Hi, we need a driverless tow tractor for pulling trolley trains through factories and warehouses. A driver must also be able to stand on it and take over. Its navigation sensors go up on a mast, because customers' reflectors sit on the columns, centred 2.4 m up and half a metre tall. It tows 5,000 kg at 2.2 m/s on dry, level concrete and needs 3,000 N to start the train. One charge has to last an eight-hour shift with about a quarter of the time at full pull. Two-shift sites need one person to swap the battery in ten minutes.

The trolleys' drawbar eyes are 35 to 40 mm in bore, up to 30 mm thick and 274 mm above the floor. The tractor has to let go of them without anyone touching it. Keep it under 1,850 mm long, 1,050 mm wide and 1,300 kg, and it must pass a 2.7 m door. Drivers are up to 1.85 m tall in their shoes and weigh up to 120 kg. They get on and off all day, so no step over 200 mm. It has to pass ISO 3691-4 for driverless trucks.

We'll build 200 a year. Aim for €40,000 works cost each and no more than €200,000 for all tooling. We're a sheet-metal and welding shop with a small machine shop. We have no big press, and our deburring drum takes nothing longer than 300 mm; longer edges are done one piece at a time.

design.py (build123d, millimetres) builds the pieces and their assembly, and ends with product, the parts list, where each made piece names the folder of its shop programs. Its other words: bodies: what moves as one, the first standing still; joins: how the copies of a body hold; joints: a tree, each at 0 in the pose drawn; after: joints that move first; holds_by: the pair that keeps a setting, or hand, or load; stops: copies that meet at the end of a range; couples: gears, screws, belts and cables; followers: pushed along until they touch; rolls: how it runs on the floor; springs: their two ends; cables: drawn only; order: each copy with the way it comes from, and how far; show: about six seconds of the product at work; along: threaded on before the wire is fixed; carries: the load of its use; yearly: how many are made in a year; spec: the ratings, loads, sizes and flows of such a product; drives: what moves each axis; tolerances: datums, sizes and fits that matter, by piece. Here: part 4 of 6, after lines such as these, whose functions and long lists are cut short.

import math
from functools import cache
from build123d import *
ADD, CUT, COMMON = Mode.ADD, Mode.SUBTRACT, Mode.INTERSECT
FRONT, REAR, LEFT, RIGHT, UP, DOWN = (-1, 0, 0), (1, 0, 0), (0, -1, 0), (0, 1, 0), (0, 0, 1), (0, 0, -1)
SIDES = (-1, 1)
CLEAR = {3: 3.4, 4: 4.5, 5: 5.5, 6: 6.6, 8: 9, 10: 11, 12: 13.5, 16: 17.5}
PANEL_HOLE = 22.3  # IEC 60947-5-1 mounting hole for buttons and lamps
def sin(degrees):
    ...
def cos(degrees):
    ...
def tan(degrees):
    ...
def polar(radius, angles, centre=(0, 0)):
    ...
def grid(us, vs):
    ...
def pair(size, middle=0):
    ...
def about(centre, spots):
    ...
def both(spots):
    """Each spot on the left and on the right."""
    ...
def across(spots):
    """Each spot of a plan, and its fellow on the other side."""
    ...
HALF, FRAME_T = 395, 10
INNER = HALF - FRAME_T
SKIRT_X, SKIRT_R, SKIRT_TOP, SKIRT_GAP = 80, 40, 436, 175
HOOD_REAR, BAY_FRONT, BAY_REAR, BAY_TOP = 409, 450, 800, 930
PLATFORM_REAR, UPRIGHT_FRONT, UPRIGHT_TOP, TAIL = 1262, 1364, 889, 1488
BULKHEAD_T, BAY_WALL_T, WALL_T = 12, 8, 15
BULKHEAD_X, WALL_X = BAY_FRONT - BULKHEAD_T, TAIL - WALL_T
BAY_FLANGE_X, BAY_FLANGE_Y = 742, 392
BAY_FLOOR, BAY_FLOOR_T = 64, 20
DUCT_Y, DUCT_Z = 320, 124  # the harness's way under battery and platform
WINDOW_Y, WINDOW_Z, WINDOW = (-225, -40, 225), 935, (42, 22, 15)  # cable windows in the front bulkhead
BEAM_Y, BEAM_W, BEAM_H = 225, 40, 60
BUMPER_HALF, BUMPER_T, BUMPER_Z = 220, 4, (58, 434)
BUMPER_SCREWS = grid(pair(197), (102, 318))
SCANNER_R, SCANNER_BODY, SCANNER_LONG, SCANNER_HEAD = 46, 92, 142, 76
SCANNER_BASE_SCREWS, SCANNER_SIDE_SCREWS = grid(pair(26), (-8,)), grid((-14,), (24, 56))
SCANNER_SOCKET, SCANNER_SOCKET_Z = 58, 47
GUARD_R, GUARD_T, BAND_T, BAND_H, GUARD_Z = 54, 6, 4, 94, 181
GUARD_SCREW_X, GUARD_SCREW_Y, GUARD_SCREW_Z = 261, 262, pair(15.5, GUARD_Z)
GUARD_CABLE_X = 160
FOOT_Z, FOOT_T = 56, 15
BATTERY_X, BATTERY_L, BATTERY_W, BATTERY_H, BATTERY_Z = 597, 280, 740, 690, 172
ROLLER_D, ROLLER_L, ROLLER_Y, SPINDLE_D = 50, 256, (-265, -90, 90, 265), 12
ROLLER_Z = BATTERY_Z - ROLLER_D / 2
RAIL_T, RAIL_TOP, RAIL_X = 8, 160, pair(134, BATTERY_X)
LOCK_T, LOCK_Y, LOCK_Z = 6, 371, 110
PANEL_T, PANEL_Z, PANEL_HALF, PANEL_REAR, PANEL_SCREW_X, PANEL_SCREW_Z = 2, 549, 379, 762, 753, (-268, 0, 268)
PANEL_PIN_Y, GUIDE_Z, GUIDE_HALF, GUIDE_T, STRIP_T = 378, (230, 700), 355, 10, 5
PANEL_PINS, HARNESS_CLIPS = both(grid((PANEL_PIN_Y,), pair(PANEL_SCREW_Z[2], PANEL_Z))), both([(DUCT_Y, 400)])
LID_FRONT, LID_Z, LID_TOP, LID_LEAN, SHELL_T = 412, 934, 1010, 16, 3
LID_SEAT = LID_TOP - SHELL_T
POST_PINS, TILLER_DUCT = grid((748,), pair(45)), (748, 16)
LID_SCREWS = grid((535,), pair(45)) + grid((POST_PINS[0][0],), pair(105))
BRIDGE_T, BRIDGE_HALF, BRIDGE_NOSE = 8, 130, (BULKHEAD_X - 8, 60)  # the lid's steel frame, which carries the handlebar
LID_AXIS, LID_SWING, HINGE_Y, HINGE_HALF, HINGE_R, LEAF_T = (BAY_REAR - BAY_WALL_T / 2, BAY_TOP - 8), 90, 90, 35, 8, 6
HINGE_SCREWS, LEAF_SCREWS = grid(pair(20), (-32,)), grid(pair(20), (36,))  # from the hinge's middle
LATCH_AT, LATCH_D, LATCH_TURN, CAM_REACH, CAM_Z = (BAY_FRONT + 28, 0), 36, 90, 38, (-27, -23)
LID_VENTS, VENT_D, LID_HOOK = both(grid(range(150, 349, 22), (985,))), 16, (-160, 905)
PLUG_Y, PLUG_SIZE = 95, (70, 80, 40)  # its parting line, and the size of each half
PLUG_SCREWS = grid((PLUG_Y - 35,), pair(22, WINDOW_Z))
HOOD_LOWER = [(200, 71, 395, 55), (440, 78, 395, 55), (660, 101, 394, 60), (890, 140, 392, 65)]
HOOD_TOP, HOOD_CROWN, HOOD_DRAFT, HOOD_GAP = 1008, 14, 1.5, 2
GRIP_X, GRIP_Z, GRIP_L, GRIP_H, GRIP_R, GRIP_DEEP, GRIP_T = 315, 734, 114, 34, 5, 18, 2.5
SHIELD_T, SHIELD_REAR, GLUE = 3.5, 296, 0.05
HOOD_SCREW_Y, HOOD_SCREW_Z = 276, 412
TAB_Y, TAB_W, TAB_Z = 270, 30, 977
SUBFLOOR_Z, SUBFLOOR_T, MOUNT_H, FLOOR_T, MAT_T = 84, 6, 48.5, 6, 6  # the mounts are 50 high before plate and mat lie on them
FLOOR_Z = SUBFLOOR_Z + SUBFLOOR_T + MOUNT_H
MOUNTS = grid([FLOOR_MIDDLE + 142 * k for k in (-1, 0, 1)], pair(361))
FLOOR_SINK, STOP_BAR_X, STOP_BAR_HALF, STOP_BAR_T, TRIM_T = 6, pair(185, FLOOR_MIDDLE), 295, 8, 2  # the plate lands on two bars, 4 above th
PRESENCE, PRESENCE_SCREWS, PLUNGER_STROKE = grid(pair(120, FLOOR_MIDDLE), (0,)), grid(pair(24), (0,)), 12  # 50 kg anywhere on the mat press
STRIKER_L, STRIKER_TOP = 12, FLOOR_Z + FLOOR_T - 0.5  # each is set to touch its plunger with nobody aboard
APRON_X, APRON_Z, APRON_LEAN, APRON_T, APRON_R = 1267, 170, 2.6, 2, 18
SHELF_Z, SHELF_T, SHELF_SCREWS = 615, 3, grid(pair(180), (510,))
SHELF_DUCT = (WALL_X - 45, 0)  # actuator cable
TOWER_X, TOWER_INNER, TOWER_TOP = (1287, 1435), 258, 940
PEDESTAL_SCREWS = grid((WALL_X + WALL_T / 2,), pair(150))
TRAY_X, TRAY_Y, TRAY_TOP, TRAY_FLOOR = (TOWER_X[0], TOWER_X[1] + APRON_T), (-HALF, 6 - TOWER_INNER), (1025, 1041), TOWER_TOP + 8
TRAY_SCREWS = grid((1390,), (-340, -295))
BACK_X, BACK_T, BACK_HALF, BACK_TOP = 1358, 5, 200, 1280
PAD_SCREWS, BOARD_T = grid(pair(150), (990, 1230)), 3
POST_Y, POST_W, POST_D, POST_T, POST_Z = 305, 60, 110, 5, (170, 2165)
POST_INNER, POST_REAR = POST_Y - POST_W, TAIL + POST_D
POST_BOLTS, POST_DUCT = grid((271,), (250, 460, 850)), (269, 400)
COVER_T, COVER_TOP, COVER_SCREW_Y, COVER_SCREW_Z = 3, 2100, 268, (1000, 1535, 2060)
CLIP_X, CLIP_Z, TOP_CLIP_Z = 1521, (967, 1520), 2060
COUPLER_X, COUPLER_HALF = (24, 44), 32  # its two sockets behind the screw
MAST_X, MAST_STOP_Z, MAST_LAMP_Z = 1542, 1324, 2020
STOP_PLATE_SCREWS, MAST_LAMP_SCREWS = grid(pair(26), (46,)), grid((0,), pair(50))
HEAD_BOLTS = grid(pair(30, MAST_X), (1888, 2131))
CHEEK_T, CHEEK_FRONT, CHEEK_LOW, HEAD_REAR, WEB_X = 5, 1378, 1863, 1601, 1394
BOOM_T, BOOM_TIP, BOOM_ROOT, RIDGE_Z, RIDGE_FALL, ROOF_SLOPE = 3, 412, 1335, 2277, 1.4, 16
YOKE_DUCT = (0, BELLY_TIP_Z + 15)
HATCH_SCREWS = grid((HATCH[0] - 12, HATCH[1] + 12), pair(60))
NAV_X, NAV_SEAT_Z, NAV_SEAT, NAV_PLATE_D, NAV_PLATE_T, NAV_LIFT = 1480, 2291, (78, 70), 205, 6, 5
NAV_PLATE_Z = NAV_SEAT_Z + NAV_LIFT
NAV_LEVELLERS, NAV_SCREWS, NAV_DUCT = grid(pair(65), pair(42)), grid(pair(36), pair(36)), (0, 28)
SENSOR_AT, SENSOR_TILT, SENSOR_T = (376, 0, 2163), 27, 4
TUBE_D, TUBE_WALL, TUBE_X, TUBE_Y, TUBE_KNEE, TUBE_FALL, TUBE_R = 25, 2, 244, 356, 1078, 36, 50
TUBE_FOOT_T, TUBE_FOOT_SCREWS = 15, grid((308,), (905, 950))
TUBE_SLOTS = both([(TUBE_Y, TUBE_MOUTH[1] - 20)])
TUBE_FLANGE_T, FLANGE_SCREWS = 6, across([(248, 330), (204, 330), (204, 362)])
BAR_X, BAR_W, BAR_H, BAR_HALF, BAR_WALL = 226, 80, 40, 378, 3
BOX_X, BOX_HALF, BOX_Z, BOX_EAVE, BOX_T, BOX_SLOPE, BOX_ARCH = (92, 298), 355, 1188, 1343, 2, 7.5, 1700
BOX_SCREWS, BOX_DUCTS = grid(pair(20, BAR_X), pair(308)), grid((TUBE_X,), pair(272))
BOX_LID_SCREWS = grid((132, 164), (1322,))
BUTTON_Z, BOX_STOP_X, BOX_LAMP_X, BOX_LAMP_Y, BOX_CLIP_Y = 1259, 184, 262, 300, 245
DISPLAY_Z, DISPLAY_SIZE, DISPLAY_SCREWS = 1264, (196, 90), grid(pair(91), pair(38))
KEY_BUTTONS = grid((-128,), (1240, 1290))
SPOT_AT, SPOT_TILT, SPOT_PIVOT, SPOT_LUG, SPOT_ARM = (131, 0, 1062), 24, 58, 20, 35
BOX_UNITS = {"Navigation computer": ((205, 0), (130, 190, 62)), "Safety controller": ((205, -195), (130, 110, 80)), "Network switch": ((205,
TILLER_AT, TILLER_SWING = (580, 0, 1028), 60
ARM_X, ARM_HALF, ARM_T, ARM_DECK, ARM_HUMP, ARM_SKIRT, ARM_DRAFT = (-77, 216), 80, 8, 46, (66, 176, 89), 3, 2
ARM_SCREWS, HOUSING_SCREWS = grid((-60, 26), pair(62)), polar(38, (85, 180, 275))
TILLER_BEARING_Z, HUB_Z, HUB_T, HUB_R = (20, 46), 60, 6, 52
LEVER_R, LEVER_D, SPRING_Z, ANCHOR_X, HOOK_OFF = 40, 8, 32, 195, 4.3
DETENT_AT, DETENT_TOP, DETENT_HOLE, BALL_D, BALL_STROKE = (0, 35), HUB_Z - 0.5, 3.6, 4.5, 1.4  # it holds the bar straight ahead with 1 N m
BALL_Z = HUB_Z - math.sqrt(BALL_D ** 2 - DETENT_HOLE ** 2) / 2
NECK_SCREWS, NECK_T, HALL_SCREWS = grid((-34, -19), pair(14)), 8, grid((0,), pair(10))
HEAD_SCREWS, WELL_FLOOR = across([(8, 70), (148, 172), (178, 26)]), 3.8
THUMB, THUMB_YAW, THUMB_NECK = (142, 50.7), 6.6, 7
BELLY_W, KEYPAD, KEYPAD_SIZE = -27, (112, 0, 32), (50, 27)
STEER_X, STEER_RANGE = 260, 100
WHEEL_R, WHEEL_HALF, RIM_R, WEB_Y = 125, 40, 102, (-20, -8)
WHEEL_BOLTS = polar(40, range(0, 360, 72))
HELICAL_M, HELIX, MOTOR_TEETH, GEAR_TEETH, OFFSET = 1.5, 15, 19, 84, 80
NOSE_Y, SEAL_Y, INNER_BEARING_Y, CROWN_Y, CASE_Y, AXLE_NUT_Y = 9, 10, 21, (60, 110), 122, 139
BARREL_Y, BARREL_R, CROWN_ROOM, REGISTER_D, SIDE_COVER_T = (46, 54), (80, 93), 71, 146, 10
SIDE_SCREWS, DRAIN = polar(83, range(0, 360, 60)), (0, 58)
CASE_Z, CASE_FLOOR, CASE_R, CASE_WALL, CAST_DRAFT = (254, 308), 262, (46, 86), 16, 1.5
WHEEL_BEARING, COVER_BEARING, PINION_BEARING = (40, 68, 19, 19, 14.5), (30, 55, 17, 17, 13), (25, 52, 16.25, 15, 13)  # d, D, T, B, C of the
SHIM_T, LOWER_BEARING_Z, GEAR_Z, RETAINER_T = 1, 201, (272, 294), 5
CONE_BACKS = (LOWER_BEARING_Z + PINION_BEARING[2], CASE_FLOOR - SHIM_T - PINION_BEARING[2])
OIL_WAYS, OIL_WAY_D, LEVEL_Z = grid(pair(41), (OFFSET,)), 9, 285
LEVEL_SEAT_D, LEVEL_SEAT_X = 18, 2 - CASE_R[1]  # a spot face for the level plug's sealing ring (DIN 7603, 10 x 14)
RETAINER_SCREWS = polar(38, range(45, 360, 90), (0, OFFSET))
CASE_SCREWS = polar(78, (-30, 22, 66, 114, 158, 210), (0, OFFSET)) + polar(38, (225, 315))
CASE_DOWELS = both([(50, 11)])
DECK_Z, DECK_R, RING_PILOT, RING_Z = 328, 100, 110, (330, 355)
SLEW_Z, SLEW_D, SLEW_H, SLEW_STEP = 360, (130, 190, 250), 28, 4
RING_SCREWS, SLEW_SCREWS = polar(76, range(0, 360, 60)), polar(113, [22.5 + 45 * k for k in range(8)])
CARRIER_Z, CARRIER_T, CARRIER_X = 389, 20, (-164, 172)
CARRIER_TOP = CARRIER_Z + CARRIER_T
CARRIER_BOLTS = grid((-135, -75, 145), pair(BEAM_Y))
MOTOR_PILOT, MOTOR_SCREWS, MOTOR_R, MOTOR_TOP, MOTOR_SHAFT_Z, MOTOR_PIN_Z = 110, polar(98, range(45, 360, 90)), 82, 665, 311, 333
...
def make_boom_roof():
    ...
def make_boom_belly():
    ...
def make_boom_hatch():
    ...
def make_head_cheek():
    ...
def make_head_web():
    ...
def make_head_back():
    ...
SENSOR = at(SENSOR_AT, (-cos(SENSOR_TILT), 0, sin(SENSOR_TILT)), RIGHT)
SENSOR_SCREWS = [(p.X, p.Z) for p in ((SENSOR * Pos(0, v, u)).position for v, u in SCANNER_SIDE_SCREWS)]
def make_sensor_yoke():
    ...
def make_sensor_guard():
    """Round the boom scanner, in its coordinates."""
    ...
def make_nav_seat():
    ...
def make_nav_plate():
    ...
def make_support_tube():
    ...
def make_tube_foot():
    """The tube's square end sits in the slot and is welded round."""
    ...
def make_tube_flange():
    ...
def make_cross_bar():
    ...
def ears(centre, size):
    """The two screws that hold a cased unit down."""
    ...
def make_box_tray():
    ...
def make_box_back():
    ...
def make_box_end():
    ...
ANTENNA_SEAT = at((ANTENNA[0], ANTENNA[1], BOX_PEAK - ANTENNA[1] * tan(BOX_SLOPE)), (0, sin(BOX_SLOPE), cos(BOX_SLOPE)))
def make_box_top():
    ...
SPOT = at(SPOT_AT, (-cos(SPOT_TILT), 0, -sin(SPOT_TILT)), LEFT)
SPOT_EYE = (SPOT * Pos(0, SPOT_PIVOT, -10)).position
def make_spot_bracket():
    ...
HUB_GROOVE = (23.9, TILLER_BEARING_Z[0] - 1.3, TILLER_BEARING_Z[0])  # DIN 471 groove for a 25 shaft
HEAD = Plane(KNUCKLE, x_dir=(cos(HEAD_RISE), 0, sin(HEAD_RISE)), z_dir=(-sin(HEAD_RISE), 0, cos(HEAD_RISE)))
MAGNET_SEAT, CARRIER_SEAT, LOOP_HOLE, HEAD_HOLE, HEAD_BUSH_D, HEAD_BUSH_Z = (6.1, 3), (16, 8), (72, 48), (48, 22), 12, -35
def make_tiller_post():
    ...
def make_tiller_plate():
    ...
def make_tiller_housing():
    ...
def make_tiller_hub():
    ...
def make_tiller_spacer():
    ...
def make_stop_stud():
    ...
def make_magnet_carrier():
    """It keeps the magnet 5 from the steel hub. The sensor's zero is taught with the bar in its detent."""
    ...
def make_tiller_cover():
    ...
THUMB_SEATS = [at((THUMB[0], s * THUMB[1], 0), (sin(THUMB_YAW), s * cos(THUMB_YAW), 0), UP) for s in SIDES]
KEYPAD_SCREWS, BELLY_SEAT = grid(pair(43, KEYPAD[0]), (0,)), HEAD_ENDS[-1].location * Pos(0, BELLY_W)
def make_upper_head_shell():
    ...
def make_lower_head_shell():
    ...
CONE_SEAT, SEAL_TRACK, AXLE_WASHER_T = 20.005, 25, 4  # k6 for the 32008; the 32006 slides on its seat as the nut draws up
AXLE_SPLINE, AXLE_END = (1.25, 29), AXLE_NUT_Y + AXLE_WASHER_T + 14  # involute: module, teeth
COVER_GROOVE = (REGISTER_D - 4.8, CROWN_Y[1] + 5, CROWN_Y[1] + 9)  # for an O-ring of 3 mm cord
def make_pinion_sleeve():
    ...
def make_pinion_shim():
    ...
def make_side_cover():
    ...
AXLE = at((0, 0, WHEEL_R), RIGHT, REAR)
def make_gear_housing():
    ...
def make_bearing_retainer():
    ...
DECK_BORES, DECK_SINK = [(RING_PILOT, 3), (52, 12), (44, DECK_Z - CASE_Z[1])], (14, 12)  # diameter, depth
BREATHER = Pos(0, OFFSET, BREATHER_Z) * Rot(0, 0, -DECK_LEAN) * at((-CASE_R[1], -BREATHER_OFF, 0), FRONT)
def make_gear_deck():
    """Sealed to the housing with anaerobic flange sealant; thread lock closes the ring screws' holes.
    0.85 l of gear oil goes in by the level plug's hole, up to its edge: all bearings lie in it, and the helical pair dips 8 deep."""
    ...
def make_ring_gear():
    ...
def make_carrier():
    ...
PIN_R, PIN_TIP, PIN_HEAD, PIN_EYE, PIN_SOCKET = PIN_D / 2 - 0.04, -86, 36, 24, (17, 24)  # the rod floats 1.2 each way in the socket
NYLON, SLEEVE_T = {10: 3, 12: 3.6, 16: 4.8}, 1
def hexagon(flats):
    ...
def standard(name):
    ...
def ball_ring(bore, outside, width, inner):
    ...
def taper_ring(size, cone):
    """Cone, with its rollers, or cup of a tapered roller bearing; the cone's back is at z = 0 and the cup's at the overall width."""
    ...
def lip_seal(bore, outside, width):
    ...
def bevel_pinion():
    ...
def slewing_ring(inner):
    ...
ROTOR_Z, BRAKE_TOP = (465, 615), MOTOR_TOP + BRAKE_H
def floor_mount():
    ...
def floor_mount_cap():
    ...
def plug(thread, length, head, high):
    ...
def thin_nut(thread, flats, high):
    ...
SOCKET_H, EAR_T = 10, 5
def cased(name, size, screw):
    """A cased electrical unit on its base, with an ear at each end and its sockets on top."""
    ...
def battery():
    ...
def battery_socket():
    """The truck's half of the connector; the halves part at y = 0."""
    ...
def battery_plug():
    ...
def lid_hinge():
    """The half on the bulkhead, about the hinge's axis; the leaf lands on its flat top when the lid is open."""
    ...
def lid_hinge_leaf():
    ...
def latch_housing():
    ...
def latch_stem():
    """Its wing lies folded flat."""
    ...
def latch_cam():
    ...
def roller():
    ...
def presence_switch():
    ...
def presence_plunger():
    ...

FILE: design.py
def edge_trim():
    with BuildPart() as part:
        half = STOP_BAR_T / 2
        pad("y", pair(STOP_BAR_HALF), oblong(pair(half + TRIM_T), (-14, 0), 1))
        pad("y", pair(STOP_BAR_HALF), oblong(pair(half - 0.1), (-14, -TRIM_T)), CUT)
    return part.part


def safety_scanner():
    with BuildPart() as part:
        r, head = SCANNER_R, SCANNER_HEAD / 2
        pad("z", (0, SCANNER_BODY), whole([(r - 20, -r), (r, 20 - r), (r, r, r - 0.5)]))
        spun([(0, SCANNER_BODY), (head - 5, SCANNER_BODY), (head - 5, SCANNER_BODY + 14), (head - 11, SCANNER_BODY + 16), (head - 2, SCANNER_LONG - 16), (head, SCANNER_LONG - 16), (head, SCANNER_LONG, 3), (0, SCANNER_LONG)])
        for s in SIDES:
            rounds(Plane((0, 0, SCANNER_SOCKET_Z), z_dir=(s, -1, 0)), (r, SCANNER_SOCKET), 11)
            holes("x", (s * (r - 12), s * r), 5, SCANNER_SIDE_SCREWS)
        rounds("y", (-r - 4, -r), 11, [(0, SCANNER_SOCKET_Z)])
        holes("z", (0, 12), 5, SCANNER_BASE_SCREWS)
        pad("y", (r - 4, r), oblong(pair(19), pair(15, SCANNER_SOCKET_Z), 3), CUT)
    return part.part


def scanner_display():
    with BuildPart() as part:
        pad("y", (SCANNER_R - 4, SCANNER_R - 2), oblong(pair(17), pair(14, SCANNER_SOCKET_Z), 3))
    return part.part


NAV_BODY, NAV_HIGH = 58, 113


def nav_scanner():
    with BuildPart() as part:
        block(pair(52), pair(51), (0, NAV_BODY - 14), 14)
        spun([(0, NAV_BODY - 14), (48, NAV_BODY - 14), (48, NAV_BODY, 7), (0, NAV_BODY)])
        holes("z", (0, 14), 6, NAV_SCREWS)
    return part.part


def nav_window():
    return turned([(0, NAV_BODY), (31, NAV_BODY), (34, NAV_HIGH - 8), (38, NAV_HIGH - 8), (38, NAV_HIGH, 2), (0, NAV_HIGH)])


def trolley_scanner():
    with BuildPart() as part:
        block((0, 62), pair(30), (-15, 43), 6)
        block((0, 4), pair(50), (8, 32))
        spun([(0, -43), (25, -43, 2), (27, -15), (0, -15)], Pos(32, 0))
        holes("x", (0, 4), CLEAR[5], [(y, z - TROLLEY_Z) for y, z in TROLLEY_SCREWS])
    return part.part


BARREL, ANTENNA_STUD, LEGEND_T = 36, 14, 1.5
PANEL_HEADS = {"stop": [(14.5, 0), (14.5, 12), (10, 12), (10, 22), (19, 25), (19, 36, 4), (0, 36)], "lamp": [(24, 0), (24, 5), (21, 5), (21, 18), (17, 26), (9, 30), (0, 30)],
               "key": [(15, 0), (15, 9, 1), (11, 9), (11, 12, 1), (0, 12)], "antenna": [(30, 0), (30, 20), (37, 22), (37, 45, 5), (0, 45)]}


@cache
def panel_part(kind, barrel=BARREL):
    return turned([(0, -barrel), (11, -barrel, 0.5), (11, 0), *PANEL_HEADS[kind]])


def key_switch():
    with BuildPart() as part:
        add(panel_part("key"))
        block(pair(1.2), pair(4.5), (4, 12), mode=CUT)
    return part.part


def display():
    with BuildPart() as part:
        w, h = DISPLAY_SIZE[0] / 2, DISPLAY_SIZE[1] / 2
        block(pair(w), pair(h), (0, 9), 6)
        block(pair(w - 15), pair(h - 13), (-22, 0), 3)
        block(pair(62), (-18, 32), (7, 9), mode=CUT)
        rounds("z", (9, 10.5), 11, grid(pair(78), (-14, 5, 24)) + grid(range(-54, 55, 18), (-31,)))
        holes("z", (0, 9), CLEAR[3], DISPLAY_SCREWS)
    return part.part


def slab(xs, ys, zs, r=0):
    with BuildPart() as part:
        block(xs, ys, zs, r)
    return part.part


def mast_lamp():
    with BuildPart() as part:
        block(pair(28), pair(63), (0, 16), 16)
        fillet(part.faces().sort_by(Axis.Z)[-1].edges(), 7)
        block(pair(14), pair(40), (14, 16), 8, CUT)
        holes("z", (0, 16), CLEAR[4], MAST_LAMP_SCREWS)
        holes("z", (7, 16), 9, MAST_LAMP_SCREWS)
    return part.part


def spot_lamp():
    with BuildPart() as part:
        loft([plane("z", z) * outline(oblong(pair(half), pair(half), half - 14)) for z, half in ((-42, 34), (-22, 44), (40, 45))], ruled=True)
        pad("x", pair(SPOT_LUG), oblong((30, SPOT_PIVOT + 10), (-21, 1), 9))
        holes("x", pair(SPOT_LUG), 6, [(SPOT_PIVOT, -10)])
        block(pair(36), pair(36), (35, 40), 24, CUT)
    return part.part


def bar_cap():
    with BuildPart() as part:
        block(pair(BAR_W / 2), pair(BAR_H / 2), (0, 3), 2 * BAR_WALL)
        block(pair(BAR_W / 2 - BAR_WALL), pair(BAR_H / 2 - BAR_WALL), (-8, 0), BAR_WALL)
    return part.part


def cable_clip():
    with BuildPart() as part:
        block(pair(8), pair(9), (0, 10), 2)
        pad("y", pair(9), folded([(8, 6), (46, 6), (46, 36), (16, 36)], 2))
        holes("z", (0, 10), 5)
    return part.part


def boom_coupler():
    with BuildPart() as part:
        block((-8, COUPLER_X[1] + 12), pair(COUPLER_HALF - 12), (0, 26), 3)
        rounds("y", pair(COUPLER_HALF), 15, grid(COUPLER_X, (15,)))
        holes("z", (0, 10), 5)
    return part.part

def circlip():
    with BuildPart() as part:
        spun(oblong_profile(HUB_GROOVE[0] / 2, 15, (HUB_GROOVE[2] - 1.2, HUB_GROOVE[2])))
        block((0, 20), pair(2), HUB_GROOVE[1:], mode=CUT)
    return part.part


def hall_sensor():
    with BuildPart() as part:
        rounds("z", (ARM_T, ARM_T + 6), 30)
        holes("z", (ARM_T, ARM_T + 6), 3, HALL_SCREWS)
    return part.part


SPRING_D, SPRING_WIRE, SPRING_COILS, SPRING_FREE = 13, 1.6, 46, 100  # 46 N as fitted, 2.6 N m at full lock
SPRING_L = ANCHOR_X - LEVER_R - 2 * HOOK_OFF


def make_centring_spring():
    with BuildPart() as part:
        spun(oblong_profile(SPRING_D / 2 - SPRING_WIRE, SPRING_D / 2, (0, SPRING_L)))
    return part.part


def anchor_pin():
    """DIN 1469 C 8 x 36; its neck, which takes the spring's hook, is at z = 0."""
    return turned([(0, -SPRING_Z), (4.02, -SPRING_Z, 0.6), (4.02, ARM_T - SPRING_Z), (4, ARM_T - SPRING_Z + 2), (4, -1), (2.8, -1), (2.8, 1), (4, 1), (4, 4, 0.6), (0, 4)])


def detent_sleeve():
    top = DETENT_TOP
    return turned([(0, top - 16), (4, top - 16, 0.6), (4, top, 0.6), (BALL_D / 2 + 0.03, top), (BALL_D / 2 + 0.03, top - 6), (0, top - 6)])


def detent_ball():
    with BuildPart() as part:
        Sphere(BALL_D / 2)
    return part.part


def belly_button():
    with BuildPart() as part:
        loft([plane("z", z) * outline(oblong(pair(44 - k), pair(32 - k), 18)) for z, k in ((0, 2), (14, 0), (27, 5), (33, 13))], ruled=True)
        rounds("z", (-14, 0), 22)
    return part.part


def thumb_throttle():
    with BuildPart() as part:
        for turn in (0, 180):
            pad("z", (3.5, 27.5), hull((-22, 7), (0, 15)).rotate(Axis.Z, turn))
        for span in ((0.3, 3.5), (-16, -SHELL_T - 0.9)):
            rounds("z", span, 22)
        pad("z", (-5, 1), polar(THUMB_NECK, range(0, 360, 90)))
    return part.part


def keypad():
    with BuildPart() as part:
        block(pair(KEYPAD_SIZE[0] - 1), pair(KEYPAD_SIZE[1] - 1), (0, 6), 5)
        rounds("z", (6, 8), 10, grid((-27, -9, 9, 27), (-15, 0, 15)))
        holes("z", (0, 6), 3.2, grid(pair(43), (0,)))
    return part.part


def actuator():
    with BuildPart() as part:
        low, high = ACTUATOR_Z
        rounds("z", (low, high - 30), 40, [(PIN_X, 0)])
        rounds("z", (low + 60, high - 30), 40, [(26, 0)])
        block((0, PIN_X + 21), pair(23), (high - 40, high), 4)
        pad("x", (0, 6), oblong(pair(46), (low + 15, high - 15), 6))
        block((0, PIN_X), pair(5), (low + 15, high - 30))
        holes("x", (0, 6), CLEAR[6], ACTUATOR_SCREWS)
        holes("z", (low, low + 40 + PIN_STROKE), 14.1, [(PIN_X, 0)])
    return part.part


def actuator_rod():
    with BuildPart() as part:
        spun([(0, COLLAR_Z + 14), (7, COLLAR_Z + 14, 0.8), (7, ACTUATOR_Z[0] + 40), (0, ACTUATOR_Z[0] + 40)])
        pad("y", pair(8), oblong(pair(4.3), pair(3.06, COLLAR_Z + PIN_EYE), 3), CUT)
    return part.part


def board_spacer():
    with BuildPart() as part:
        rounds("z", (-8, 0), 4)
        pad("z", (0, PCB_LIFT), hexagon(7))
        holes("z", (2, PCB_LIFT), 4)
    return part.part


def o_ring():
    with BuildPart() as part:
        Torus(71.5, 1.5)
    return part.part


# ======== where things stand ========
HERE, DRIVE, TILLER, HITCH = Location(), Pos(STEER_X, 0), Pos(*TILLER_AT), Pos(TAIL, 0)
SHAFT, LAYSHAFT = DRIVE * AXLE, DRIVE * Pos(0, OFFSET)
PINION_BEARINGS = [LAYSHAFT * Pos(0, 0, CONE_BACKS[0]) * Rot(180, 0, 0), LAYSHAFT * Pos(0, 0, CONE_BACKS[1])]
ROTOR = DRIVE * Rot(0, 0, 90 - 180 / MOTOR_TEETH - math.degrees(2 * 2 * sin(HELIX) / HELICAL_M / MOTOR_TEETH))  # a tooth gap faces the helical wheel
STEERERS = [DRIVE * Pos(*spot) for spot in PINIONS]
MESHED = [place * Rot(0, 0, angle + 180) for place, angle in zip(STEERERS, PINION_ANGLES)]
WHEELS = [at((AXLE_X, s * TRACK / 2, REAR_R), (0, s, 0)) for s in SIDES]
CHEEK_Y = [s * (TRACK / 2 + k * (WING_GAP + FRAME_T) / 2) for k in SIDES for s in SIDES]
KEEPER_Y = TRACK / 2 - WING_GAP / 2 - FRAME_T - KEEPER_T / 2
FLIP = Rot(180, 0, 0)
NAV = Pos(NAV_X, 0, NAV_PLATE_Z + NAV_PLATE_T)
PCB = at((WALL_X - PCB_LIFT, *PCB_AT), FRONT, UP)
BATTERY_PLUG = at((BAY_FRONT, PLUG_Y, WINDOW_Z), REAR, DOWN)
HINGES, LATCH = [Pos(LID_AXIS[0], s * HINGE_Y, LID_AXIS[1]) for s in SIDES], Pos(*LATCH_AT, LID_SEAT)
UNITS = {**{name: at((PLATE_X, *centre), FRONT, RIGHT) for name, (centre, _) in PLATE_UNITS.items()}, **{name: Pos(*centre, BOX_Z + BOX_T) for name, (centre, _) in BOX_UNITS.items()}}
DISPLAY = at((BOX_X[0], 0, DISPLAY_Z), FRONT, LEFT)
GRIP_FRAME = TILLER * HEAD.location
THUMBS = [GRIP_FRAME * seat for seat in THUMB_SEATS]
BELLY_BUTTON = GRIP_FRAME * BELLY_SEAT
HITCH_SENSORS = [at((TAIL + x, 0, z), FRONT) for x, z in HITCH_SWITCHES]
ZERO_SENSOR = DRIVE * Pos(0, PEG_R, PEG_TOP + SWITCH_GAP)


def sided(z):
    """Left and right for a piece that is the same both ways up."""
    return [Pos(0, 0, z) * FLIP, Pos(0, 0, z)]


def outward(y, x, z):
    """On both flanks, with z pointing out of the vehicle and y up."""
    return [at((x, s * y, z), (0, s, 0), (-s, 0, 0)) for s in SIDES]


def on(place, spots, z=0, over=False):
    return [place * Pos(u, v, z) * (FLIP if over else HERE) for u, v in spots]


def lengthwise(x, way, spots):
    return [at((x, y, z), way) for y, z in spots]


def sideways(y, spots, inward=False):
    return [at((x, s * y, z), (0, -s if inward else s, 0)) for s in SIDES for x, z in spots]


def hood_side(s):
    """The inside of the hood's flank behind a grip recess."""
    y = HOOD_LOWER[2][2] - 0.6 - (HOOD_REAR - GRIP_X) * tan(HOOD_DRAFT) - SHELL_T - GLUE
    return at((GRIP_X, s * y, GRIP_Z), (sin(HOOD_DRAFT), -s * cos(HOOD_DRAFT), -0.008), (cos(HOOD_DRAFT), s * sin(HOOD_DRAFT), 0))


STOP_PLATES = outward(POST_Y, MAST_X, MAST_STOP_Z)
MAST_LAMPS = outward(POST_Y + CHEEK_T, MAST_X, MAST_LAMP_Z)
STOP_SEATS = outward(BOX_HALF, BOX_STOP_X, BUTTON_Z) + [p * Pos(0, 0, 2) for p in STOP_PLATES]
LAMP_SEATS = outward(BOX_HALF, BOX_LAMP_X, BUTTON_Z) + lengthwise(BOX_X[0], FRONT, both([(BOX_LAMP_Y, BUTTON_Z)]))
KEY_SEATS = lengthwise(BOX_X[0], FRONT, KEY_BUTTONS)
CLIPS = [at((CLIP_X, s * (POST_INNER + COVER_T), z), (0, s, 0)) for s in SIDES for z in CLIP_Z]
HARNESS_HOOKS = [at((BULKHEAD_X, y, z), FRONT, (0, s, 0)) for s, (y, z) in zip(SIDES, HARNESS_CLIPS)]
TOP_CLIPS = [at((CLIP_X, s * (POST_INNER + COVER_T), TOP_CLIP_Z), (0, s, 0)) for s in SIDES]
LID_CLIP, BOX_CLIPS = at((BAY_REAR - BAY_WALL_T, *LID_HOOK), FRONT, UP), [at((BOX_X[0] + BOX_T, s * BOX_CLIP_Y, BUTTON_Z), REAR, UP) for s in SIDES]
DUCTS, POST_DUCTS = both([(DUCT_Y, DUCT_Z)]), both([POST_DUCT])
# name: the piece that each lines, and its seat
BUSHED = {"Large cable bush": [*zip(["Front bulkhead"] * 2, lengthwise(BULKHEAD_X, FRONT, DUCTS)), *zip(["Roller rail-1"] * 2, lengthwise(RAIL_X[0] + RAIL_T / 2, REAR, DUCTS)),
                               *zip(["Roller rail-2"] * 2, lengthwise(RAIL_X[1] - RAIL_T / 2, FRONT, DUCTS)), *zip(["Rear bulkhead"] * 2, lengthwise(BAY_REAR, REAR, DUCTS)),
                               *zip(["Subfloor"] * 2, on(APRON.location, APRON_DUCTS, APRON_T, True)), *zip(["Rear wall"] * 2, lengthwise(WALL_X, FRONT, POST_DUCTS)),
                               *zip(["Left post", "Right post"], lengthwise(TAIL + POST_T, REAR, POST_DUCTS)), *zip(["Box tray"] * 2, on(HERE, BOX_DUCTS, BOX_Z + BOX_T))],
          "Cable bush": [*zip(["Left frame", "Right frame"], sideways(INNER, [(GUARD_CABLE_X, GUARD_Z)], True)), ("Boom roof", SLOPES[1].location * Pos(*ROOF_DUCT)),
                         ("Navigation seat", Pos(NAV_X, 0, NAV_SEAT_Z) * Pos(*NAV_DUCT)), ("Shelf", Pos(*SHELF_DUCT, SHELF_Z))],
          "Small cable bush": [*zip(["Rear wall"] * 2, lengthwise(WALL_X, FRONT, [ACTUATOR_DUCT, TROLLEY_DUCT])), *zip(["Cross bar"] * 2, on(HERE, grid((TUBE_X,), pair(TUBE_Y)), BOX_Z - BAR_H + BAR_WALL)),
                               ("Cross bar", Pos(BAR_X, 0, BOX_Z - BAR_H) * FLIP), ("Sensor yoke", at((BOOM_TIP - SENSOR_T, *YOKE_DUCT), FRONT)),
                               ("Tiller bridge", Pos(*TILLER_DUCT, LID_SEAT - BRIDGE_T) * FLIP), ("Tiller plate", Pos(*TILLER_DUCT, TILLER_AT[2] + ARM_T))],
          "Window bush": [*zip(["Front bulkhead"] * 3, lengthwise(BULKHEAD_X, FRONT, grid(WINDOW_Y, (WINDOW_Z,))))],
          "Slot bush": [*zip(["Front bulkhead"] * 2, lengthwise(BAY_FRONT, REAR, TUBE_SLOTS))],
          "Head bush": [("Lower head shell", GRIP_FRAME * Pos(*HEAD_HOLE, HEAD_BUSH_Z))]}
BUSHES = {name: [seat for _, seat in seats] for name, seats in BUSHED.items()}

# name: standard part, seats (z points out of the hole)
FASTENERS = {
    "Keeper screw": ("ISO4762 M6x12", sideways(KEEPER_Y - KEEPER_T / 2, about((AXLE_X, REAR_R), KEEPER_SCREWS), True)),
    "Retainer screw": ("ISO7380 M6x14", on(DRIVE, RETAINER_SCREWS, CASE_FLOOR + RETAINER_T)),
    "Pinion nut": ("ISO4035 M20x1.5", [LAYSHAFT * Pos(0, 0, GEAR_Z[1])]),
    "Axle washer": ("ISO7089 M24", [SHAFT * Pos(0, 0, AXLE_NUT_Y)]),
    "Axle nut": ("ISO4035 M24x1.5", [SHAFT * Pos(0, 0, AXLE_NUT_Y + AXLE_WASHER_T)]),
    "Side cover screw": ("ISO4762 M8x22", on(SHAFT, SIDE_SCREWS, CASE_Y + SIDE_COVER_T)),
    "Deck dowel": ("ISO2338 8x24", on(DRIVE, CASE_DOWELS, CASE_Z[1] - 12)),
    "Deck screw": ("ISO4762 M8x22", on(DRIVE, CASE_SCREWS, DECK_Z - DECK_SINK[1])),
    "Stop peg": ("ISO8734 16x70", [DRIVE * Pos(0, PEG_R, PEG_TOP - 70)]),
    "Steering stop": ("ISO8734 16x50", on(DRIVE, STEER_BUFFERS, CARRIER_TOP, True)),
    "Ring screw": ("ISO4762 M10x65", on(DRIVE, RING_SCREWS, SLEW_Z + SLEW_H - 11)),
    "Slewing screw": ("ISO4762 M10x40", on(DRIVE, SLEW_SCREWS, CARRIER_TOP)),
    "Motor pin": ("ISO8752 6x32", [ROTOR * at((-16, 0, MOTOR_PIN_Z), REAR)]),
    "Motor screw": ("ISO4762 M10x30", on(DRIVE, MOTOR_SCREWS, CARRIER_TOP + 14)),
    "Brake screw": ("ISO4762 M6x70", on(DRIVE, BRAKE_SCREWS, BRAKE_TOP)),
    "Encoder screw": ("ISO4762 M4x12", on(DRIVE, ENCODER_SCREWS, BRAKE_TOP + 3)),
    "Pinion pin": ("ISO8752 6x40", [p * at((-20, 0, PINION_PIN_Z), REAR) for p in MESHED]),
    "Gearmotor screw": ("ISO4762 M8x22", on(STEERERS[0], GEARMOTOR_SCREWS, CARRIER_TOP + 10)),
    "Absolute encoder screw": ("ISO4762 M5x20", on(STEERERS[1], ABSOLUTE_SCREWS, CARRIER_TOP + 10)),
    "Wheel bolt": ("ISO4017 M12x25", on(SHAFT, WHEEL_BOLTS, WEB_Y[0], True)),
    "Carrier bolt": ("ISO4762 M12x40", on(DRIVE, CARRIER_BOLTS, CARRIER_TOP)),
    "Unit screw": ("ISO7380 M5x10", lengthwise(PLATE_X - EAR_T, FRONT, [p for unit in PLATE_UNITS.values() for p in ears(*unit)])),
    "Plate screw": ("ISO7380 M8x16", lengthwise(PLATE_X, FRONT, PLATE_SCREWS)),
    "Plug screw": ("ISO4762 M6x50", lengthwise(BAY_FRONT + PLUG_SIZE[2], REAR, PLUG_SCREWS)),
    "Presence screw": ("ISO7380 M4x10", on(HERE, [p for centre in PRESENCE for p in about(centre, PRESENCE_SCREWS)], SUBFLOOR_Z + SUBFLOOR_T + 3)),
    "Striker screw": (f"ISO4026 M8x{STRIKER_L}", on(HERE, PRESENCE, STRIKER_TOP)),
    "Mat screw": ("ISO7380 M6x20", on(HERE, MOUNTS, FLOOR_Z + FLOOR_T + MAT_T + SLEEVE_T)),
    "Hitch bolt": ("ISO4017 M16x55", lengthwise(TAIL + HITCH_T, REAR, HITCH_BOLTS)),
    "Hitch nut": ("ISO7040 M16", lengthwise(WALL_X, FRONT, HITCH_BOLTS)),
    "Rod pin": ("ISO8752 6x28", [HITCH * at((PIN_X, -14, COLLAR_Z + PIN_EYE), RIGHT)]),
    "Actuator screw": ("ISO7380 M6x16", lengthwise(TAIL + 6, REAR, ACTUATOR_SCREWS)),
    "Hitch cover screw": ("ISO7380 M5x10", lengthwise(TAIL + APRON_T, REAR, HITCH_COVER_SCREWS)),
    "Trolley scanner screw": ("ISO7380 M5x14", lengthwise(TAIL + 4, REAR, TROLLEY_SCREWS)),
    "Board screw": ("ISO7380 M4x8", on(PCB, PCB_SCREWS, PCB_T)),
    "Post bolt": ("ISO4017 M12x40", lengthwise(WALL_X, FRONT, both(POST_BOLTS))),
    "Post nut": ("ISO7040 M12", lengthwise(TAIL + POST_T, REAR, both(POST_BOLTS))),
    "Stop plate screw": ("ISO7380 M5x8", [q for p in STOP_PLATES for q in on(p, STOP_PLATE_SCREWS, 2)]),
    "Clip screw": ("ISO7380 M5x10", [p * Pos(0, 0, -COVER_T) * FLIP for p in CLIPS + TOP_CLIPS] + [p * Pos(0, 0, -BOX_T) * FLIP for p in BOX_CLIPS]),
    "Post cover screw": ("ISO7380 M5x12", lengthwise(TAIL, FRONT, both(grid((COVER_SCREW_Y,), COVER_SCREW_Z)))),
    "Head bolt": ("ISO7380 M10x25", sideways(POST_Y + CHEEK_T, HEAD_BOLTS)),
    "Head nut": ("ISO7040 M10", sideways(POST_Y - POST_T, HEAD_BOLTS, True)),
    "Mast lamp screw": ("ISO4762 M4x12", [q for p in MAST_LAMPS for q in on(p, MAST_LAMP_SCREWS, 7)]),
    "Hatch screw": ("ISO7380 M5x8", on(BELLY.location, HATCH_SCREWS, -2, True)),
    "Navigation scanner screw": ("ISO7380 M6x16", on(NAV, NAV_SCREWS, -NAV_PLATE_T, True)),
    "Levelling screw": ("ISO7380 M6x20", on(NAV, NAV_LEVELLERS)),
    "Sensor guard screw": ("ISO7380 M5x14", on(SENSOR, SCANNER_BASE_SCREWS, -SENSOR_T, True)),
    "Yoke screw": ("ISO7380 M5x14", sideways(SCANNER_R + SENSOR_T, SENSOR_SCREWS)),
    "Shelf screw": ("ISO7380 M8x16", lengthwise(WALL_X - SHELF_T, FRONT, SHELF_SCREWS)),
    "Pedestal screw": ("ISO7380 M6x14", on(HERE, PEDESTAL_SCREWS, UPRIGHT_TOP + APRON_T)),
    "Tray screw": ("ISO7380 M4x14", on(HERE, across(TRAY_SCREWS), TRAY_FLOOR + SLEEVE_T)),
    "Pad screw": ("ISO7380 M5x12", lengthwise(BACK_X + BACK_T, REAR, PAD_SCREWS)),
    "Shell screw": ("ISO7380 M5x10", on(SHELL_BACK.location, SHELL_SCREWS, SLEEVE_T)),
    "Apron screw": ("ISO7380 M6x10", on(APRON.location, APRON_SCREWS[0] + APRON_SCREWS[1], 0, True)),
    "Panel screw": ("ISO7380 M5x10", sideways(BAY_FLANGE_Y + PANEL_T, grid((PANEL_SCREW_X,), [PANEL_Z + z for z in PANEL_SCREW_Z]))),
    "Hood tab insert": ("INSERT M6x10", lengthwise(BULKHEAD_X, REAR, both([(TAB_Y, TAB_Z)]))),
    "Hood screw": ("ISO4762 M6x20", lengthwise(BAY_FRONT, REAR, both([(TAB_Y, TAB_Z)]))),
    "Panel pin": ("ISO2338 4x16", lengthwise(BAY_FRONT + 4.5, FRONT, PANEL_PINS)),
    "Harness clip screw": ("ISO7380 M5x20", lengthwise(BAY_FRONT, REAR, HARNESS_CLIPS)),
    "Hood catch screw": ("ISO7380 M6x16", lengthwise(SKIRT_X, FRONT, both([(HOOD_SCREW_Y, HOOD_SCREW_Z)]))),
    "Tube foot screw": ("ISO4762 M10x25", lengthwise(BAY_FRONT, REAR, both(TUBE_FOOT_SCREWS))),
    "Flange screw": ("ISO4762 M6x16", on(HERE, FLANGE_SCREWS, BOX_Z - BAR_H - TUBE_FLANGE_T, True)),
    "Box screw": ("ISO7380 M6x10", on(HERE, BOX_SCREWS, BOX_Z + BOX_T)),
    "Box unit screw": ("ISO7380 M4x10", on(HERE, [p for unit in BOX_UNITS.values() for p in ears(*unit)], BOX_Z + BOX_T + EAR_T)),
    "Display screw": ("ISO7380 M3x14", on(DISPLAY, DISPLAY_SCREWS, 9)),
    "Box top screw": ("ISO7380 M4x8", sideways(BOX_HALF, BOX_LID_SCREWS)),
    "Spot screw": ("ISO7380 M6x14", sideways(SPOT_LUG + BOOM_T, [(SPOT_EYE.X, SPOT_EYE.Z)])),
    "Lid screw": ("ISO7380 M6x14", on(HERE, LID_SCREWS, LID_TOP + SLEEVE_T)),
    "Leaf screw": ("ISO7380 M6x14", lengthwise(BAY_REAR - BAY_WALL_T - BRIDGE_T - LEAF_T, FRONT, hinged(LEAF_SCREWS))),
    "Hinge screw": ("ISO7380 M6x14", lengthwise(BAY_REAR, REAR, hinged(HINGE_SCREWS))),
    "Cam screw": ("ISO7380 M6x10", [LATCH * Pos(0, 0, CAM_Z[0]) * FLIP]),
    "Hook screw": ("ISO7380 M5x16", lengthwise(BAY_REAR, REAR, [LID_HOOK])),
    "Hall screw": ("ISO7380 M3x12", on(TILLER, HALL_SCREWS, 0, True)),
    "Tiller housing screw": ("ISO7380 M5x16", on(TILLER, HOUSING_SCREWS, 0, True)),
    "Stud screw": ("ISO7380 M8x16", on(TILLER, [(LEVER_R, 0)], HUB_Z + HUB_T)),
    "Neck screw": ("ISO7380 M6x14", on(TILLER, NECK_SCREWS, HUB_Z + HUB_T + NECK_T)),
    "Head shell screw": ("TAPPING 4.2x13", on(GRIP_FRAME, HEAD_SCREWS, -WELL_FLOOR, True)),
    "Keypad screw": ("TAPPING 2.9x13", on(GRIP_FRAME, KEYPAD_SCREWS, KEYPAD[2] + 6)),
    "Tiller cover screw": ("TAPPING 4.2x19", on(TILLER, ARM_SCREWS, 0, True)),
    "Tiller bolt": ("ISO4762 M10x25", on(HERE, POST_PINS, LID_SEAT - BRIDGE_T, True)),
    "Scanner screw": ("ISO7380 M5x14", [q for p in CORNERS for q in on(p, SCANNER_BASE_SCREWS, -GUARD_T, True)]),
    "Guard screw": ("ISO7380 M8x16", sideways(HALF + BAND_T, grid((GUARD_SCREW_X,), GUARD_SCREW_Z)) + lengthwise(SKIRT_X - BAND_T, FRONT, both(grid((GUARD_SCREW_Y,), GUARD_SCREW_Z)))),
    "Bumper screw": ("ISO7380 M10x16", lengthwise(SKIRT_X - BUMPER_T, FRONT, BUMPER_SCREWS)),
}


def behind_sheet(screws, grip, *pieces):
    """For the last screws of a kind, one to each piece named: that piece and the seat of the nut on its far face."""
    return [(piece, seat * Pos(0, 0, -grip) * FLIP) for piece, seat in zip(pieces, FASTENERS[screws][1][-len(pieces):])]


CLINCHED = {"M3 clinch nut": behind_sheet("Display screw", 9 + BOX_T, *["Box tray"] * 4),
            "M4 clinch nut": behind_sheet("Box unit screw", EAR_T + BOX_T, *["Box tray"] * 6) + behind_sheet("Box top screw", 2 * BOX_T, *["Box top"] * 4)
            + behind_sheet("Tray screw", SLEEVE_T + TRAY_FLOOR - TOWER_TOP + APRON_T, *["Pedestal back"] * 4),
            "M5 clinch nut": behind_sheet("Post cover screw", POST_T + COVER_T, *["Left post cover"] * 3, *["Right post cover"] * 3) + behind_sheet("Hatch screw", 2 + BOOM_T, *["Boom belly"] * 4)
            + behind_sheet("Shell screw", SLEEVE_T + SHELL_T + BOARD_T, *["Shell bracket"] * 2) + behind_sheet("Pad screw", BACK_T + BOARD_T, *["Pad board"] * 4),
            "M6 clinch nut": behind_sheet("Box screw", BOX_T + BAR_WALL, *["Cross bar"] * 4) + behind_sheet("Apron screw", APRON_T + SHELF_T, *["Shelf"] * 2)
            + behind_sheet("Levelling screw", NAV_PLATE_T + NAV_LIFT + SENSOR_T, *["Navigation seat"] * 4) + behind_sheet("Flange screw", TUBE_FLANGE_T + BAR_WALL, *["Cross bar"] * 6)}
SLEEVES = {name: [p * Pos(0, 0, -SLEEVE_T) for p in FASTENERS[name + " screw"][1]] for name in ("Lid", "Shell", "Tray", "Mat")}


def copies(places, piece):
    return [place * piece for place in places]


def fitted(name):
    return copies(FASTENERS[name][1], standard(FASTENERS[name][0]))


def unit(name):
    return UNITS[name] * (cased(name, PLATE_UNITS[name][1], 5) if name in PLATE_UNITS else cased(name, BOX_UNITS[name][1], 4))


if __name__ == "__main__":
    assembly = Compound(children=[
        HERE * make_left_frame(),  # Left frame-1
        HERE * make_right_frame(),  # Right frame-1
        Pos(BULKHEAD_X, 0) * make_front_bulkhead(),  # Front bulkhead-1
        *copies([Pos(0, s * (HALF - FRAME_T / 2)) for s in SIDES], make_stile()),  # Stile
        HERE * make_rear_bulkhead(),  # Rear bulkhead-1
        Pos(0, 0, BAY_FLOOR) * make_battery_floor(),  # Battery floor-1
        *copies([Pos(x, 0) for x in RAIL_X], make_roller_rail()),  # Roller rail
        HERE * make_subfloor(),  # Subfloor-1
        *copies([Pos(x, 0) for x in STOP_BAR_X], make_stop_bar()),  # Stop bar
        *copies([Pos(x, 0, FLOOR_Z - FLOOR_SINK) for x in STOP_BAR_X], edge_trim()),  # Stop trim
        HERE * make_tail_floor(),  # Tail floor-1
        HITCH * make_rear_wall(),  # Rear wall-1
        *copies([Pos(0, s * (HALF - FRAME_T / 2)) for s in SIDES], make_upright()),  # Upright
        *copies([Pos(0, y) for y in CHEEK_Y], make_wheel_cheek()),  # Wheel cheek
        *copies([Pos(0, s * TRACK / 2) for s in SIDES], make_wheel_arch()),  # Wheel arch
        *copies([DRIVE * Pos(0, s * BEAM_Y, CARRIER_Z) for s in SIDES], make_carrier_beam()),  # Carrier beam
        *copies(sided(FOOT_Z + FOOT_T / 2), make_foot_guard()),  # Foot guard
        HERE * make_tiller_bridge(),  # Tiller bridge-1
        Pos(SKIRT_X - BUMPER_T, 0) * make_bumper_plate(),  # Bumper plate-1
        *copies(sided(GUARD_Z + (BAND_H + GUARD_T) / 2), make_guard_roof()),  # Guard roof

        *copies(sided(GUARD_Z - (BAND_H + GUARD_T) / 2), make_guard_floor()),  # Guard floor
        *copies(sided(GUARD_Z), make_guard_band()),  # Guard band
        *copies([*CORNERS, SENSOR], safety_scanner()),  # Safety scanner
        *copies([*CORNERS, SENSOR], scanner_display()),  # Status display
        *copies(sided(PANEL_Z), make_battery_panel()),  # Battery panel
        *copies([Pos(BATTERY_X, s * (LOCK_Y + LOCK_T / 2), LOCK_Z) for s in SIDES], make_battery_lock()),  # Battery lock
        *copies([Pos(BAY_FRONT, 0, z) for z in GUIDE_Z], make_battery_strip()),  # Battery strip
        *copies([Pos(0, 0, z) for z in GUIDE_Z], make_battery_guide()),  # Battery guide
        *copies([at((BATTERY_X, y, ROLLER_Z), REAR) for y in ROLLER_Y], roller()),  # Battery roller
        Pos(BATTERY_X, 0, BATTERY_Z) * battery(),  # Battery-1
        BATTERY_PLUG * battery_socket(),  # Battery socket-1
        BATTERY_PLUG * battery_plug(),  # Battery plug-1
        HERE * make_lid(),  # Lid-1
        *copies(HINGES, lid_hinge()),  # Lid hinge
        *copies(HINGES, lid_hinge_leaf()),  # Lid hinge leaf
        LATCH * latch_housing(),  # Latch housing-1
        LATCH * latch_stem(),  # Latch stem-1
        LATCH * latch_cam(),  # Latch cam-1
        *copies(on(HERE, MOUNTS, FLOOR_Z - MOUNT_H), floor_mount()),  # Floor mount
        *copies(on(HERE, MOUNTS, FLOOR_Z - MOUNT_H), floor_mount_cap()),  # Floor mount cap
        *copies(on(HERE, PRESENCE, FLOOR_Z - MOUNT_H), presence_switch()),  # Presence switch
        *copies(on(HERE, PRESENCE, FLOOR_Z - MOUNT_H), presence_plunger()),  # Presence plunger
        Pos(0, 0, FLOOR_Z) * make_floor_plate(),  # Floor plate-1
        Pos(0, 0, FLOOR_Z + FLOOR_T) * make_mat(),  # Mat-1
        HERE * make_hood(),  # Hood-1
        HERE * make_hood_insert(),  # Hood insert-1
        *copies([hood_side(s) for s in SIDES], make_grip_cup()),  # Grip cup
        HERE * make_left_hood_lug(),  # Left hood lug-1
        HERE * make_right_hood_lug(),  # Right hood lug-1
        *copies([Pos(0, s * TAB_Y) for s in SIDES], make_hood_tab()),  # Hood tab
        *copies([Pos(0, s * HOOD_SCREW_Y) for s in SIDES], make_hood_catch()),  # Hood catch
        HERE * make_apron(),  # Apron-1
        HERE * make_shelf(),  # Shelf-1
        *copies(sided((SHELF_Z + TOWER_TOP) / 2), make_tower()),  # Tower
        Pos(BACK_X, 0) * make_back_plate(),  # Back plate-1
        HERE * make_pedestal_back(),  # Pedestal back-1
        HERE * make_shell_bracket(),  # Shell bracket-1
        HERE * make_left_tray(),  # Left tray-1
        HERE * make_right_tray(),  # Right tray-1
        HERE * make_back_pad(),  # Back pad-1
        Pos(BACK_X, 0) * make_pad_board(),  # Pad board-1
        HERE * make_back_shell(),  # Back shell-1
        HERE * make_left_post(),  # Left post-1
        HERE * make_right_post(),  # Right post-1
        HERE * make_left_post_cover(),  # Left post cover-1
        HERE * make_right_post_cover(),  # Right post cover-1
        *copies([*CLIPS, *HARNESS_HOOKS, TOP_CLIPS[0], LID_CLIP, *BOX_CLIPS], cable_clip()),  # Cable clip
        TOP_CLIPS[1] * boom_coupler(),  # Boom coupler-1
        *copies(STOP_PLATES, make_stop_plate()),  # Stop plate
        *copies(MAST_LAMPS, mast_lamp()),  # Mast lamp
        HERE * make_boom_roof(),  # Boom roof-1
        HERE * make_boom_belly(),  # Boom belly-1
        BELLY.location * make_boom_hatch(),  # Boom hatch-1
        *copies([Pos(0, s * (POST_Y + CHEEK_T / 2)) for s in SIDES], make_head_cheek()),  # Head cheek
        *copies([Pos(WEB_X, 0) * Rot(0, 0, a) for a in (180, 0)], make_head_web()),  # Head web
        Pos(POST_REAR, 0) * make_head_back(),  # Head back-1
        HERE * make_sensor_yoke(),  # Sensor yoke-1
        SENSOR * make_sensor_guard(),  # Sensor guard-1
        Pos(NAV_X, 0, NAV_SEAT_Z) * make_nav_seat(),  # Navigation seat-1
        Pos(NAV_X, 0, NAV_PLATE_Z) * make_nav_plate(),  # Navigation plate-1
        *copies(on(NAV, NAV_LEVELLERS, -NAV_PLATE_T, True), turned(ring(6.4, 14, (0, NAV_LIFT)))),  # Levelling spacer
        NAV * nav_scanner(),  # Navigation scanner-1
        NAV * nav_window(),  # Navigation scanner window-1
        *copies([Pos(0, s * TUBE_Y) for s in SIDES], make_support_tube()),  # Support tube
        *copies([Pos(BULKHEAD_X - TUBE_FOOT_T / 2, 0) * Rot(0, 0, a) for a in (180, 0)], make_tube_foot()),  # Tube foot
        *copies(sided(BOX_Z - BAR_H - TUBE_FLANGE_T / 2), make_tube_flange()),  # Tube flange
        Pos(BAR_X, 0, BOX_Z) * make_cross_bar(),  # Cross bar-1
        *copies(outward(BAR_HALF, BAR_X, BOX_Z - BAR_H / 2), bar_cap()),  # Bar cap
        HERE * make_box_tray(),  # Box tray-1
        *copies([Pos(0, s * (BOX_HALF - BOX_T / 2)) for s in SIDES], make_box_end()),  # Box end
        Pos(BOX_X[1], 0) * make_box_back(),  # Box back-1
        HERE * make_box_top(),  # Box top-1
        unit("Navigation computer"),  # Navigation computer-1
        unit("Safety controller"),  # Safety controller-1
        unit("Network switch"),  # Network switch-1
        DISPLAY * display(),  # Display-1
        DISPLAY * slab(pair(62), (-18, 32), (7, 8)),  # Display screen-1
        *copies([p * Pos(0, 0, LEGEND_T) for p in STOP_SEATS], panel_part("stop")),  # Stop button
        *copies(STOP_SEATS, turned(ring(PANEL_HOLE, 64, (0, LEGEND_T)))),  # Legend ring
        *copies(LAMP_SEATS, panel_part("lamp")),  # Indicator lamp
        KEY_SEATS[0] * key_switch(),  # Key switch-1
        KEY_SEATS[1] * panel_part("key"),  # Push button-1
        ANTENNA_SEAT * panel_part("antenna", ANTENNA_STUD),  # Antenna-1
        *copies([p * Pos(0, 0, -BOX_T) * FLIP for p in (*STOP_SEATS, *LAMP_SEATS, *KEY_SEATS, ANTENNA_SEAT)] + [BELLY_BUTTON * Pos(0, 0, -SHELL_T) * FLIP, LATCH * Pos(0, 0, -BRIDGE_T) * FLIP], thin_nut(22, 27, 7)),  # Panel nut
        HERE * make_spot_bracket(),  # Spot bracket-1
        SPOT * spot_lamp(),  # Spot lamp-1
        SPOT * slab(pair(36), pair(36), (35, 38), 24),  # Spot lens-1
        *copies(on(HERE, POST_PINS, LID_SEAT), make_tiller_post()),  # Tiller post
        TILLER * make_tiller_plate(),  # Tiller plate-1
        TILLER * make_tiller_housing(),  # Tiller housing-1
        *copies([TILLER * Pos(0, 0, z) for z in TILLER_BEARING_Z], ball_ring(25, 47, 12, False)),  # Tiller bearing outer
        *copies([TILLER * Pos(0, 0, z) for z in TILLER_BEARING_Z], ball_ring(25, 47, 12, True)),  # Tiller bearing inner
        TILLER * Pos(0, 0, TILLER_BEARING_Z[0] + 12) * make_tiller_spacer(),  # Tiller spacer-1
        TILLER * make_tiller_hub(),  # Tiller hub-1
        TILLER * circlip(),  # Hub circlip-1
        TILLER * Pos(0, 0, 15) * make_magnet_carrier(),  # Magnet carrier-1
        TILLER * Pos(0, 0, 15) * turned([(0, 0), (3, 0), (3, 3), (0, 3)]),  # Hub magnet-1
        TILLER * hall_sensor(),  # Tiller angle sensor-1
        TILLER * at((LEVER_R + HOOK_OFF, 0, SPRING_Z), REAR) * make_centring_spring(),  # Centring spring-1
        TILLER * Pos(ANCHOR_X, 0, SPRING_Z) * anchor_pin(),  # Lever pin-1
        TILLER * Pos(LEVER_R, 0) * make_stop_stud(),  # Stop stud-1
        TILLER * Pos(*DETENT_AT) * detent_sleeve(),  # Detent sleeve-1
        TILLER * Pos(*DETENT_AT, BALL_Z) * detent_ball(),  # Detent ball-1
        TILLER * make_tiller_cover(),  # Tiller cover-1
        GRIP_FRAME * make_lower_head_shell(),  # Lower head shell-1
        GRIP_FRAME * make_upper_head_shell(),  # Upper head shell-1
        GRIP_FRAME * Pos(*KEYPAD) * keypad(),  # Keypad-1
        *copies(THUMBS, thumb_throttle()),  # Thumb throttle
        BELLY_BUTTON * belly_button(),  # Belly button-1
        DRIVE * make_carrier(),  # Carrier-1
        DRIVE * slewing_ring(False),  # Slewing outer ring-1
        DRIVE * slewing_ring(True),  # Slewing inner ring-1
        DRIVE * make_ring_gear(),  # Ring gear-1
        DRIVE * make_gear_deck(),  # Gear deck-1
        DRIVE * make_gear_housing(),  # Gear housing-1
        SHAFT * make_side_cover(),  # Side cover-1
        SHAFT * Pos(0, 0, sum(COVER_GROOVE[1:]) / 2) * o_ring(),  # Cover O-ring-1
        SHAFT * Pos(0, 0, AXLE_END) * turned([(0, 4), (25, 4), (25, 0), (27.6, 0, 0.5), (27.6, 6), (0, 6)]),  # Sealing cap-1
        SHAFT * Pos(*DRAIN, CASE_Y + SIDE_COVER_T) * plug(10, 12, 13, 5),  # Drain plug-1
        DRIVE * BREATHER * plug(10, 10, 14, 14),  # Breather-1
        DRIVE * at((LEVEL_SEAT_X, OFFSET, LEVEL_Z), FRONT) * plug(10, 10, 13, 5),  # Level plug-1
        SHAFT * Pos(0, 0, SEAL_Y + 1) * lip_seal(2 * SEAL_TRACK, 68, 8),  # Axle seal-1
        DRIVE * Pos(0, 0, DECK_Z - 5) * FLIP * lip_seal(35, 52, 7),  # Motor seal-1
        SHAFT * Pos(0, 0, INNER_BEARING_Y) * taper_ring(WHEEL_BEARING, True),  # Wheel side cone-1
        SHAFT * Pos(0, 0, INNER_BEARING_Y) * taper_ring(WHEEL_BEARING, False),  # Wheel side cup-1
        SHAFT * Pos(0, 0, AXLE_NUT_Y) * FLIP * taper_ring(COVER_BEARING, True),  # Cover side cone-1
        SHAFT * Pos(0, 0, AXLE_NUT_Y) * FLIP * taper_ring(COVER_BEARING, False),  # Cover side cup-1
        *copies(PINION_BEARINGS, taper_ring(PINION_BEARING, True)),  # Pinion cone
        *copies(PINION_BEARINGS, taper_ring(PINION_BEARING, False)),  # Pinion cup
        LAYSHAFT * Pos(0, 0, CASE_FLOOR) * make_bearing_retainer(),  # Bearing retainer-1
        LAYSHAFT * bevel_pinion(),  # Bevel pinion-1
        LAYSHAFT * make_pinion_sleeve(),  # Pinion sleeve-1
        *copies([LAYSHAFT * Pos(0, 0, z - SHIM_T) for z in (LOWER_BEARING_Z, CASE_FLOOR)], make_pinion_shim()),  # Pinion shim
